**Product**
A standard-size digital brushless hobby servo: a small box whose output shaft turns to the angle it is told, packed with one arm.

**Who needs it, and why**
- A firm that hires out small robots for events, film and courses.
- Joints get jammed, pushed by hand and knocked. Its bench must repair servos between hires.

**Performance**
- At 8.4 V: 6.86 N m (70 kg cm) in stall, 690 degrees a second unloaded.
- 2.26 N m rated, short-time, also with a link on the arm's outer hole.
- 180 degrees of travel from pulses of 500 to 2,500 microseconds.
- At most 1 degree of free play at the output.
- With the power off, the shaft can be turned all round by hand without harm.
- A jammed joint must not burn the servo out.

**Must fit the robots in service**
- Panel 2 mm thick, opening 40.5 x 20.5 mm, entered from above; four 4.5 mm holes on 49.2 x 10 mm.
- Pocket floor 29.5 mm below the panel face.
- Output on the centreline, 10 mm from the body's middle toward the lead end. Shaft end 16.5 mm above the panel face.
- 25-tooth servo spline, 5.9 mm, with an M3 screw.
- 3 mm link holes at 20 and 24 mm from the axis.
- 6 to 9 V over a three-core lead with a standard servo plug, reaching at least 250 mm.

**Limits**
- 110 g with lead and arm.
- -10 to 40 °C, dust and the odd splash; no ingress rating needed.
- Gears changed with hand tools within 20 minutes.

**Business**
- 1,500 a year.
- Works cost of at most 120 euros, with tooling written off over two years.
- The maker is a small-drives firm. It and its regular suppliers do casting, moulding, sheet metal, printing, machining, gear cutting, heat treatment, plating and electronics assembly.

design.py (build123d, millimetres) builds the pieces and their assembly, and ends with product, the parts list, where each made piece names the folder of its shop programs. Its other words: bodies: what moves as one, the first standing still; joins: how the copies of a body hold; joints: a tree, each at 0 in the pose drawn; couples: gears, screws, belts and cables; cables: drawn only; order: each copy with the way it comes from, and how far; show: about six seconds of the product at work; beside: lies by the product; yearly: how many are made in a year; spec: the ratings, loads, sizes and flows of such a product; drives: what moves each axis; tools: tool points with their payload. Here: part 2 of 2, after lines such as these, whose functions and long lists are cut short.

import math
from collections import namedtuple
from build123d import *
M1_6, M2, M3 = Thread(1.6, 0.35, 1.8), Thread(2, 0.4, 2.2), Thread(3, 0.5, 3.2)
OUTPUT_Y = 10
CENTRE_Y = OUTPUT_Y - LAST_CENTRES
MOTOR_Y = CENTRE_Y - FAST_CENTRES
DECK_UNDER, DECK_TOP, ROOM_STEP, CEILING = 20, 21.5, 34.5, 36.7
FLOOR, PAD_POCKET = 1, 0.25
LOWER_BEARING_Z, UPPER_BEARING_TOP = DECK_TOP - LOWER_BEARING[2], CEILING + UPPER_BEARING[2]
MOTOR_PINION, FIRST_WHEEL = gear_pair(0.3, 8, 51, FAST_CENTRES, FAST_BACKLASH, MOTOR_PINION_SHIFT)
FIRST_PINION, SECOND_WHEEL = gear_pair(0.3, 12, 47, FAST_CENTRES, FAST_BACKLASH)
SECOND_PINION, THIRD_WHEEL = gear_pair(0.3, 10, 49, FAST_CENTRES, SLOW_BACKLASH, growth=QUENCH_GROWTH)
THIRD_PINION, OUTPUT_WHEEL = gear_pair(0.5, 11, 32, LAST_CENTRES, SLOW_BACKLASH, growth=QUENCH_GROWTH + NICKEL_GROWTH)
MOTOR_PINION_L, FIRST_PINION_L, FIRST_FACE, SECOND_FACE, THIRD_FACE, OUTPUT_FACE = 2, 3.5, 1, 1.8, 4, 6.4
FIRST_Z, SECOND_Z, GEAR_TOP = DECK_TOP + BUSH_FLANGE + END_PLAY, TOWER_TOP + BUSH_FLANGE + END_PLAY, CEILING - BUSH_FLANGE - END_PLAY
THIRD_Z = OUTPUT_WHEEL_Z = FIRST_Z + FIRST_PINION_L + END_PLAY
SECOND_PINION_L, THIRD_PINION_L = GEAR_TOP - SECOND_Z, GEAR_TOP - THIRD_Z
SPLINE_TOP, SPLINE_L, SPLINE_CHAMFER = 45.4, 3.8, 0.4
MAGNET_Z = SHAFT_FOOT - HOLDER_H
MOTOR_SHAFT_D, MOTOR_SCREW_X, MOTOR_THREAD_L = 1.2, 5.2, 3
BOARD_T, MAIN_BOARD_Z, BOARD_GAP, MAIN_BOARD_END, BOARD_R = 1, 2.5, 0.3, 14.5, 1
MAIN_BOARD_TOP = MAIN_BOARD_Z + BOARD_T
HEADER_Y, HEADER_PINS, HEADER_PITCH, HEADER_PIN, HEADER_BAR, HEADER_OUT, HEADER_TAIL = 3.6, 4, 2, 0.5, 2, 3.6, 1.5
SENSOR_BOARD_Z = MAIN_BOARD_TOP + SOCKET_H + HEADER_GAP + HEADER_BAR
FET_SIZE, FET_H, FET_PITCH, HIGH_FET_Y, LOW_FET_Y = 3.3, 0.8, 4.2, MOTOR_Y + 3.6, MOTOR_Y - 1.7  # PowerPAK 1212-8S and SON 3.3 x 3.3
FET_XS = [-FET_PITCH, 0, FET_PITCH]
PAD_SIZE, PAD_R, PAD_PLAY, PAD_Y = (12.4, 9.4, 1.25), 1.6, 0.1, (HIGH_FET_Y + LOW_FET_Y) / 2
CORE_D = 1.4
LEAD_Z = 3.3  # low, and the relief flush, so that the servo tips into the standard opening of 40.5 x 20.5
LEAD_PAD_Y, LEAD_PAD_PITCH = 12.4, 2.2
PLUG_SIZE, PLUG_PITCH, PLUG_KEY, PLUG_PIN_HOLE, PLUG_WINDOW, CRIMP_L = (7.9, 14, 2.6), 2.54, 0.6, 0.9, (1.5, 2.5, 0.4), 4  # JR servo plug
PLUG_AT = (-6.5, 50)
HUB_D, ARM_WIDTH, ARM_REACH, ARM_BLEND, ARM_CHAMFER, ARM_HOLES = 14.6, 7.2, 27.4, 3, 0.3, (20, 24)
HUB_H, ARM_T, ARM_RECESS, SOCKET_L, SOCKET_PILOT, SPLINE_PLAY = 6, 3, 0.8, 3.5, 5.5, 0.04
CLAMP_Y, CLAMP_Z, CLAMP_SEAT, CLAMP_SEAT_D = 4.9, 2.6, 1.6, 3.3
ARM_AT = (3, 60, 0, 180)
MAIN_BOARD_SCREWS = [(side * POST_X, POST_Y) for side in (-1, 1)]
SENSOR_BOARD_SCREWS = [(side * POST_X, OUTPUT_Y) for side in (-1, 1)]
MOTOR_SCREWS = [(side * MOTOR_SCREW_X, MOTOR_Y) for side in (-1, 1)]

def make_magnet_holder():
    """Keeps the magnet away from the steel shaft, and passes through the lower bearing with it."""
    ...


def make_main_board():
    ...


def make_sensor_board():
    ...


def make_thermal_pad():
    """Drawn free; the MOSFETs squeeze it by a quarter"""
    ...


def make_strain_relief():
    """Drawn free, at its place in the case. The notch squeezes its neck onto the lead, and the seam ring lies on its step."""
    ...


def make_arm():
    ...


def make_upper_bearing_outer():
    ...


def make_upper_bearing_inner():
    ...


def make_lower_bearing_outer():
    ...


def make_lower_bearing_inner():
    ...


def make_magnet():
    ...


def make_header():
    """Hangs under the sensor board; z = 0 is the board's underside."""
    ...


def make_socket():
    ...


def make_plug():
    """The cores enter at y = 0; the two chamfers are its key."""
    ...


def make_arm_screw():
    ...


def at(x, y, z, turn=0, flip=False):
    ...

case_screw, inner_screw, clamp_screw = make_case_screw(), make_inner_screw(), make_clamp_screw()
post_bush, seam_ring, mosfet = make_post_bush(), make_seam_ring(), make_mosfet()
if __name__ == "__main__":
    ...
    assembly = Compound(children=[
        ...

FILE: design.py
        at(0, OUTPUT_Y, CEILING) * make_upper_bearing_outer(),  # Upper bearing outer-1
        at(0, OUTPUT_Y, CEILING) * make_upper_bearing_inner(),  # Upper bearing inner-1
        at(0, OUTPUT_Y, LOWER_BEARING_Z) * make_lower_bearing_outer(),  # Lower bearing outer-1
        at(0, OUTPUT_Y, LOWER_BEARING_Z) * make_lower_bearing_inner(),  # Lower bearing inner-1
        at(0, OUTPUT_Y, MAGNET_Z) * make_magnet_holder(),  # Magnet holder-1
        at(0, OUTPUT_Y, MAGNET_Z) * make_magnet(),  # Magnet-1
        at(0, 0, SENSOR_BOARD_Z) * make_sensor_board(),  # Sensor board-1
        at(0, HEADER_Y, SENSOR_BOARD_Z) * make_header(),  # Header-1
        *[at(x, y, SENSOR_BOARD_Z, flip=True) * inner_screw for x, y in SENSOR_BOARD_SCREWS],  # Inner screw
        at(0, 0, MAIN_BOARD_Z) * make_main_board(),  # Main board-1
        at(0, HEADER_Y, MAIN_BOARD_TOP) * make_socket(),  # Socket-1
        *[at(x, HIGH_FET_Y, MAIN_BOARD_Z) * mosfet for x in FET_XS],  # High-side MOSFET
        *[at(x, LOW_FET_Y, MAIN_BOARD_Z) * mosfet for x in FET_XS],  # Low-side MOSFET
        *[at(x, y, MAIN_BOARD_Z, flip=True) * inner_screw for x, y in MAIN_BOARD_SCREWS],  # Inner screw
        at(0, PAD_Y, FLOOR - PAD_POCKET) * make_thermal_pad(),  # Thermal pad-1
        at(0, 0, 0) * make_strain_relief(),  # Strain relief-1
        at(*PLUG_AT, 0) * make_plug(),  # Plug-1
        at(*ARM_AT) * make_arm(),  # Arm-1
        *[at(*ARM_AT) * Location((CLAMP_SEAT, side * CLAMP_Y, CLAMP_Z), (0, 90, 0)) * clamp_screw for side in (-1, 1)],  # Clamp screw
        at(*ARM_AT) * at(0, 0, HUB_H - ARM_RECESS) * make_arm_screw(),  # Arm screw-1
    ])


def copies(name, *numbers):
    return [f"{name}-{n}" for n in numbers]


def made(folder, material, finish):
    return {"folder": folder, "material": material, "finish": finish}


def hinge(name, y, z):
    return {"name": name, "type": "hinge", "on": "case", "moves": name, "at": [0, y, z], "axis": [0, 0, 1]}


def mesh(follows, drive, pinion_gear, wheel_gear, between):
    return {"follows": follows, "drive": drive, "ratio": -wheel_gear.teeth / pinion_gear.teeth, "between": between}


def core(k):
    """One core of the flat lead, from its pad on the main board to its contact in the plug."""
    plug_x, plug_y = PLUG_AT
    points = [((x, y, MAIN_BOARD_TOP + CORE_D / 2), (0, 1, 0)) for x, y in ((k * LEAD_PAD_PITCH, LEAD_PAD_Y), (k * 1.3 * CORE_D, MAIN_BOARD_END))]
    points += [(Vector(point) + Vector(across).normalized() * k * CORE_D, way) for point, way, across in LEAD_WAY]
    points += [((plug_x - k * PLUG_PITCH, y, PLUG_SIZE[2] / 2), (0, -1, 0)) for y in (plug_y + 1, plug_y - CRIMP_L)]
    return {"d": CORE_D, "finish": "black plastic", "through": [["case", list(point), list(way)] for point, way in points]}


# The 300 mm lead as it lies: place, heading, and the direction across its three cores
FLAT, ON_EDGE, EDGE_Z = (1, 0, 0), (0, 0, 1), 1.5 * CORE_D
LEAD_WAY = [((0, 17.5, LEAD_Z), (0, 1, 0), FLAT),
            ((0, 24, LEAD_Z), (0, 1, 0), FLAT),
            ((-3.5, 35, 8), (-0.7, 0.7, 0.4), (0.7, 0.3, 0.7)),
            ((-12, 41, 12), (-1, 0.55, 0.44), (0.35, 0, 1)),
            ((-23, 46, 16.2), (-1, 0.3, 0.28), (0.25, 0, 1)),
            ((-44, 50, 19.2), (-1, 0.17, 0), ON_EDGE),
            ((-61, 54, 17.1), (-1, 0.45, -0.25), ON_EDGE),
            ((-73, 62, 12.9), (-1, 0.85, -0.45), ON_EDGE),
            ((-100, 90, 3.8), (-0.3, 1, -0.2), ON_EDGE),
            ((-87, 106, EDGE_Z), (1, 0.35, 0), ON_EDGE),
            ((-68, 114, EDGE_Z), (1, 0.55, 0), ON_EDGE),
            ((-50, 119, EDGE_Z), (1, -0.15, 0), ON_EDGE),
            ((-31.5, 108, EDGE_Z), (1, -0.95, 0), ON_EDGE),
            ((-19, 90.5, EDGE_Z), (1, -1.85, 0), ON_EDGE),
            ((-13, 78.5, EDGE_Z), (1, -2.3, 0), ON_EDGE),
            ((-7.5, 60, 1.6), (0.1, -1, 0), (-1, 0, 0.3))]

ALUMINIUM, ANODISED = "aluminium 6061-T6", "#17181a anodised"
GEAR_STEEL, TEMPERED_STEEL = "case-hardening steel 16MnCr5", "alloy steel 42CrMo4"
# A motor maker builds this one to order, with the winding and the pins named here
MOTOR = ("brushless inrunner motor 17 x 16, 8.4 V 5 A short-time, 15.6 A in stall, 5100 rpm/V, 0.48 ohm, ball bearings, "
         "Hall sensors, 10k thermistor in the winding, solder pins")
UPPER_BEARING_NAME, LOWER_BEARING_NAME = "ball bearing 618/6 open 6 x 13 x 3.5", "ball bearing 624-ZZ 4 x 13 x 5"
ABOVE, BELOW = [0, 0, 1], [0, 0, -1]

product = {
    "name": "Digital brushless servo, standard size, 70 kg cm",
    "yearly": 1500,
    "pieces": {
        "Middle case": made("middle_case", ALUMINIUM, ANODISED),
        "Top cover": made("top_cover", ALUMINIUM, ANODISED),
        "Bottom cover": made("bottom_cover", ALUMINIUM, ANODISED),
        "Motor pinion": made("motor_pinion", GEAR_STEEL, "steel"),
        "First wheel": made("first_wheel", GEAR_STEEL, "steel"),
        "First pinion": made("first_pinion", GEAR_STEEL, "steel"),
        "Second wheel": made("second_wheel", GEAR_STEEL, "steel"),
        "Second pinion": made("second_pinion", GEAR_STEEL, "steel"),
        "Third wheel": made("third_wheel", GEAR_STEEL, "steel"),
        "Third pinion": made("third_pinion", GEAR_STEEL, "steel"),
        "Output gear": made("output_gear", GEAR_STEEL, "nickel"),
        "Centre shaft": made("centre_shaft", "bearing steel 100Cr6", "ground steel"),
        "Deck bush": made("deck_bush", TEMPERED_STEEL, "steel"),
        "Centre bush": made("centre_bush", TEMPERED_STEEL, "steel"),
        "Post bush": made("post_bush", "phosphor bronze", "bronze"),
        "Magnet holder": made("magnet_holder", "brass C360", "brass"),
        "Main board": made("main_board", "FR4", "green plastic"),
        "Sensor board": made("sensor_board", "FR4", "green plastic"),
        "Thermal pad": made("thermal_pad", "silicone", "#7fa8c9 rubber"),  # a soft, ceramic-filled gap pad of 3 W/m K
        "Strain relief": made("strain_relief", "rubber NBR", "black rubber"),
        "Arm": made("arm", ALUMINIUM, ANODISED),
        "Motor can": {"bought": MOTOR, "material": "aluminium", "finish": "aluminium", "grams": 3.2,
                      "threads": [{"male": False, "d": M1_6.d, "pitch": M1_6.pitch, "from": [x, 0, 0], "to": [x, 0, -MOTOR_THREAD_L]}
                                  for x, _ in MOTOR_SCREWS]},
        "Motor stator": {"bought": MOTOR, "material": "copper on electrical steel", "finish": "copper", "grams": 9.8},
        "Motor rotor": {"bought": MOTOR, "material": "neodymium on a steel shaft", "finish": "nickel", "grams": 4.5},
        "Upper bearing outer": {"bought": UPPER_BEARING_NAME, "material": "bearing steel", "finish": "steel", "grams": 1.4},
        "Upper bearing inner": {"bought": UPPER_BEARING_NAME, "material": "bearing steel", "finish": "steel", "grams": 0.5},
        "Lower bearing outer": {"bought": LOWER_BEARING_NAME, "material": "bearing steel", "finish": "steel", "grams": 2.4},
        "Lower bearing inner": {"bought": LOWER_BEARING_NAME, "material": "bearing steel", "finish": "steel", "grams": 0.7},
        "Shim": {"bought": "shim washer 6 x 8 x 0.1", "material": "spring steel", "finish": "steel", "grams": 0.02},
        "Magnet": {"bought": "neodymium disc magnet 3 x 2, magnetised across its diameter", "material": "neodymium", "finish": "nickel", "grams": 0.11},
        "High-side MOSFET": {"bought": "P-channel MOSFET SiSS27DN, 30 V 50 A", "material": "epoxy", "finish": "black plastic", "grams": 0.04},
        "Low-side MOSFET": {"bought": "N-channel MOSFET CSD17581Q3A, 30 V 60 A", "material": "epoxy", "finish": "black plastic", "grams": 0.04},
        "Header": {"bought": "pin header 1x4, 2 mm pitch, short tails", "material": "PBT, brass pins", "finish": "black plastic", "grams": 0.11},
        "Socket": {"bought": "pin socket 1x4, 2 mm pitch, 4.3 mm high, short tails", "material": "PBT, bronze contacts",
                   "finish": "black plastic", "grams": 0.1},
        "Plug": {"bought": "JR servo plug, 3 ways, 2.54 mm pitch", "material": "nylon", "finish": "black plastic", "grams": 0.5},
        "Seam ring": {"bought": "O-ring 29 x 0.5, NBR 70", "material": "rubber NBR", "finish": "black rubber", "grams": 0.02},
        "Shaft ring": {"bought": "ORING 6x0.5", "material": "rubber NBR", "finish": "black rubber"},
        "Case screw": {"bought": "ISO4762 M2x10", "finish": "blackened steel"},
        "Inner screw": {"bought": "ISO7045 M1.6x4"},
        "Clamp screw": {"bought": "ISO4762 M1.6x6", "finish": "blackened steel"},
        "Arm screw": {"bought": "ISO7380 M3x5", "finish": "blackened steel"},
    },
    "bodies": {
        "case": ["Middle case-1"],
        "output": ["Output gear-1", "Shim-1", "Upper bearing inner-1", "Lower bearing inner-1", "Magnet holder-1", "Magnet-1"],
        "third gear": ["Third wheel-1", "Third pinion-1"],
        "second gear": ["Second wheel-1", "Second pinion-1"],
        "first gear": ["First wheel-1", "First pinion-1"],
        "rotor": ["Motor rotor-1", "Motor pinion-1"],
    },
    "joins": [
        # The shaft's flat and the pinions' turned-down teeth carry the torque
        ["Motor pinion-1", "Motor rotor-1", "glue"],
        *[[f"{stage} wheel-1", f"{stage} pinion-1", "press"] for stage in ("First", "Second", "Third")],
        *[[name, "Middle case-1", "press"] for name in ("Deck bush-1", "Post bush-1", "Lower bearing outer-1")],
        *[[name, "Top cover-1", "press"] for name in ("Centre bush-1", "Post bush-2", "Upper bearing outer-1")],
        ["Magnet holder-1", "Output gear-1", "glue"],
        ["Magnet-1", "Magnet holder-1", "glue"],
        ["Header-1", "Sensor board-1", "solder"],
        *[[name, "Main board-1", "solder"] for name in ("Socket-1", "Motor can-1", *copies("High-side MOSFET", 1, 2, 3), *copies("Low-side MOSFET", 1, 2, 3))],
        ["Arm screw-1", "Arm-1", "rests"],  # loose in its hole until the arm is fitted
    ],
    "joints": [
        {**hinge("output", OUTPUT_Y, OUTPUT_WHEEL_Z + OUTPUT_FACE / 2), "range": [-90, 90]},  # the controller's; unpowered it turns all round
        hinge("third gear", CENTRE_Y, THIRD_Z + THIRD_PINION_L / 2),
        hinge("second gear", MOTOR_Y, SECOND_Z + SECOND_PINION_L / 2),
        hinge("first gear", CENTRE_Y, FIRST_Z + FIRST_PINION_L / 2),
        hinge("rotor", MOTOR_Y, DECK_UNDER),
    ],
    "couples": [
        mesh("third gear", "output", THIRD_PINION, OUTPUT_WHEEL, ["Third pinion-1", "Output gear-1"]),
        mesh("second gear", "third gear", SECOND_PINION, THIRD_WHEEL, ["Second pinion-1", "Third wheel-1"]),
        mesh("first gear", "second gear", FIRST_PINION, SECOND_WHEEL, ["First pinion-1", "Second wheel-1"]),
        mesh("rotor", "first gear", MOTOR_PINION, FIRST_WHEEL, ["Motor pinion-1", "First wheel-1"]),
    ],
    # Stall: 8.4 V / (0.48 ohm + 0.06 of lead, plug and bridge) = 15.6 A, held to 14.6 by the controller; (14.6 - 0.5) x 1.87 mN m/A x 355.9 x 0.73 = 6.9 N m.
    "drives": [{"joint": "output", "by": ["Motor stator-1", "Motor rotor-1"], "rated": 2.26, "peak": 6.86, "speed": 690, "brake": False}],
    "tools": [{"on": "Output gear-1", "at": [0, OUTPUT_Y + ARM_HOLES[-1], SPLINE_TOP], "payload_kg": 9.6}],
    # Rails. VBAT: 6 to 9 V (8.4 nominal) from the receiver or pack, on the lead's middle core and back on its ground core, 22 AWG:
    #   0.5 A unloaded, 5 A at rated torque, 14.6 A in stall. Motor, lead and plug bear that for about two seconds: the controller
    #   reads it through an amplifier on its 1 milliohm shunt and cuts back, as it does when the winding's thermistor passes 100 C.
    #   At 20 A a comparator opens the bridge through the timer's break input. The fuse belongs to the supply.
    #   A suppressor diode clamps the rail, and over 9.5 V the controller brakes by shorting the windings.
    #   3.3 V: from the MCP1703A on the main board, 250 mA, of which the STM32G031, the Hall sensors and the angle sensor take 25.
    # Motor: a bridge of three 50 A and three 60 A MOSFETs with a push-pull driver for each leg; its phase pins are soldered into the main board.
    # Hall sensors and thermistor: six pins of the motor, soldered into the main board, to the STM32's timer inputs and converter.
    # Angle sensor: MT6701 on the sensor board, over I2C through header and socket.
    # Command: pulses of 0.5 to 2.5 ms on the lead's third core. There is no brake, fan or stop button: a stop cuts the supply outside.
    # The firmware that commutates, holds the angle and limits the current is loaded through test pads and is not given here
    "cables": [core(k) for k in (-1, 0, 1)],
    "order": [  # teeth, bushes, the open bearing and the rings are greased, and the screws go in with thread locker; neither is listed
        {"put": ["Middle case-1"]},
        {"put": ["Deck bush-1", "Post bush-1"], "from": ABOVE, "travel": 20},
        {"put": ["Lower bearing outer-1", "Lower bearing inner-1"], "from": ABOVE, "travel": 20},
        {"group": "motor", "steps": [
            {"put": ["Motor can-1", "Motor stator-1", "Motor rotor-1"]},
            {"put": ["Motor pinion-1"], "from": ABOVE, "travel": 5}]},
        {"put": ["@motor"], "from": BELOW, "travel": 30},
        {"put": copies("Inner screw", 1, 2), "from": ABOVE, "travel": 15},
        {"group": "first gear", "steps": [{"put": ["First pinion-1"]}, {"put": ["First wheel-1"], "from": BELOW, "travel": 5}]},
        {"put": ["@first gear"], "path": [[0, 3, 0], [0, 0, 15]]},
        {"put": ["Centre shaft-1"], "from": ABOVE, "travel": 20},
        {"group": "output", "steps": [
            {"put": ["Output gear-1"]},
            {"put": ["Magnet holder-1"], "from": BELOW, "travel": 5},
            {"put": ["Magnet-1"], "from": BELOW, "travel": 5}]},
        {"put": ["@output"], "from": ABOVE, "travel": 28},
        {"group": "second gear", "steps": [{"put": ["Second pinion-1"]}, {"put": ["Second wheel-1"], "from": BELOW, "travel": 5}]},
        {"put": ["@second gear"], "from": ABOVE, "travel": 20},
        {"group": "third gear", "steps": [{"put": ["Third pinion-1"]}, {"put": ["Third wheel-1"], "from": ABOVE, "travel": 5}]},
        {"put": ["@third gear"], "from": ABOVE, "travel": 20},
        {"put": ["Shim-1"], "from": ABOVE, "travel": 12},
        {"put": ["Seam ring-1"], "from": ABOVE, "travel": 15},
        {"group": "top", "steps": [
            {"put": ["Top cover-1"]},
            {"put": ["Centre bush-1", "Post bush-2", "Shaft ring-1"], "from": BELOW, "travel": 12},
            {"put": ["Upper bearing outer-1", "Upper bearing inner-1"], "from": BELOW, "travel": 12}]},
        {"put": ["@top"], "from": ABOVE, "travel": 20},
        {"put": copies("Case screw", 1, 2, 3, 4), "from": ABOVE, "travel": 20},
        {"group": "sensor", "steps": [{"put": ["Sensor board-1"]}, {"put": ["Header-1"], "from": BELOW, "travel": 5}]},
        {"put": ["@sensor"], "from": BELOW, "travel": 15},
        {"put": copies("Inner screw", 3, 4), "from": BELOW, "travel": 15},
        {"put": ["Seam ring-2"], "from": BELOW, "travel": 10},
        {"group": "controller", "steps": [
            {"put": ["Main board-1"]},
            {"put": [*copies("High-side MOSFET", 1, 2, 3), *copies("Low-side MOSFET", 1, 2, 3)], "from": BELOW, "travel": 5},
            {"put": ["Socket-1"], "from": ABOVE, "travel": 5}]},
        {"put": ["@controller"], "from": BELOW, "travel": 10},
        {"put": copies("Inner screw", 5, 6), "from": BELOW, "travel": 10},
        {"put": ["Strain relief-1"], "from": BELOW, "travel": 10},  # it is drawn over the lead before that is soldered
        {"group": "bottom", "steps": [{"put": ["Bottom cover-1"]}, {"put": ["Thermal pad-1"], "from": ABOVE, "travel": 10}]},
        {"put": ["@bottom"], "from": BELOW, "travel": 12},
        {"put": copies("Case screw", 5, 6, 7, 8), "from": BELOW, "travel": 15},
        {"put": ["Plug-1"], "from": ABOVE, "travel": 10},  # the lead is bought with its plug crimped on
        {"group": "arm", "steps": [{"put": ["Arm-1"]}, {"put": copies("Clamp screw", 1, 2), "from": [-1, 0, 0], "travel": 12}]},
        {"put": ["@arm"], "from": ABOVE, "travel": 10},
        {"put": ["Arm screw-1"], "from": ABOVE, "travel": 10},
    ],
    "beside": ["Arm-1", "Arm screw-1", "Clamp screw-1", "Clamp screw-2"],
    "show": [
        {"move": {"output": 90}, "seconds": 1.2},
        {"move": {"output": -90}, "seconds": 2},
        {"move": {"output": -30}, "seconds": 0.7},
        {"move": {"output": 30}, "seconds": 0.7},
        {"move": {"output": 0}, "seconds": 1},
    ],
    "spec": {"grams": 88, "volts": 8.4, "watts": 42, "loads": [{"joint": "output", "newton_metres": 6.86}]},
}
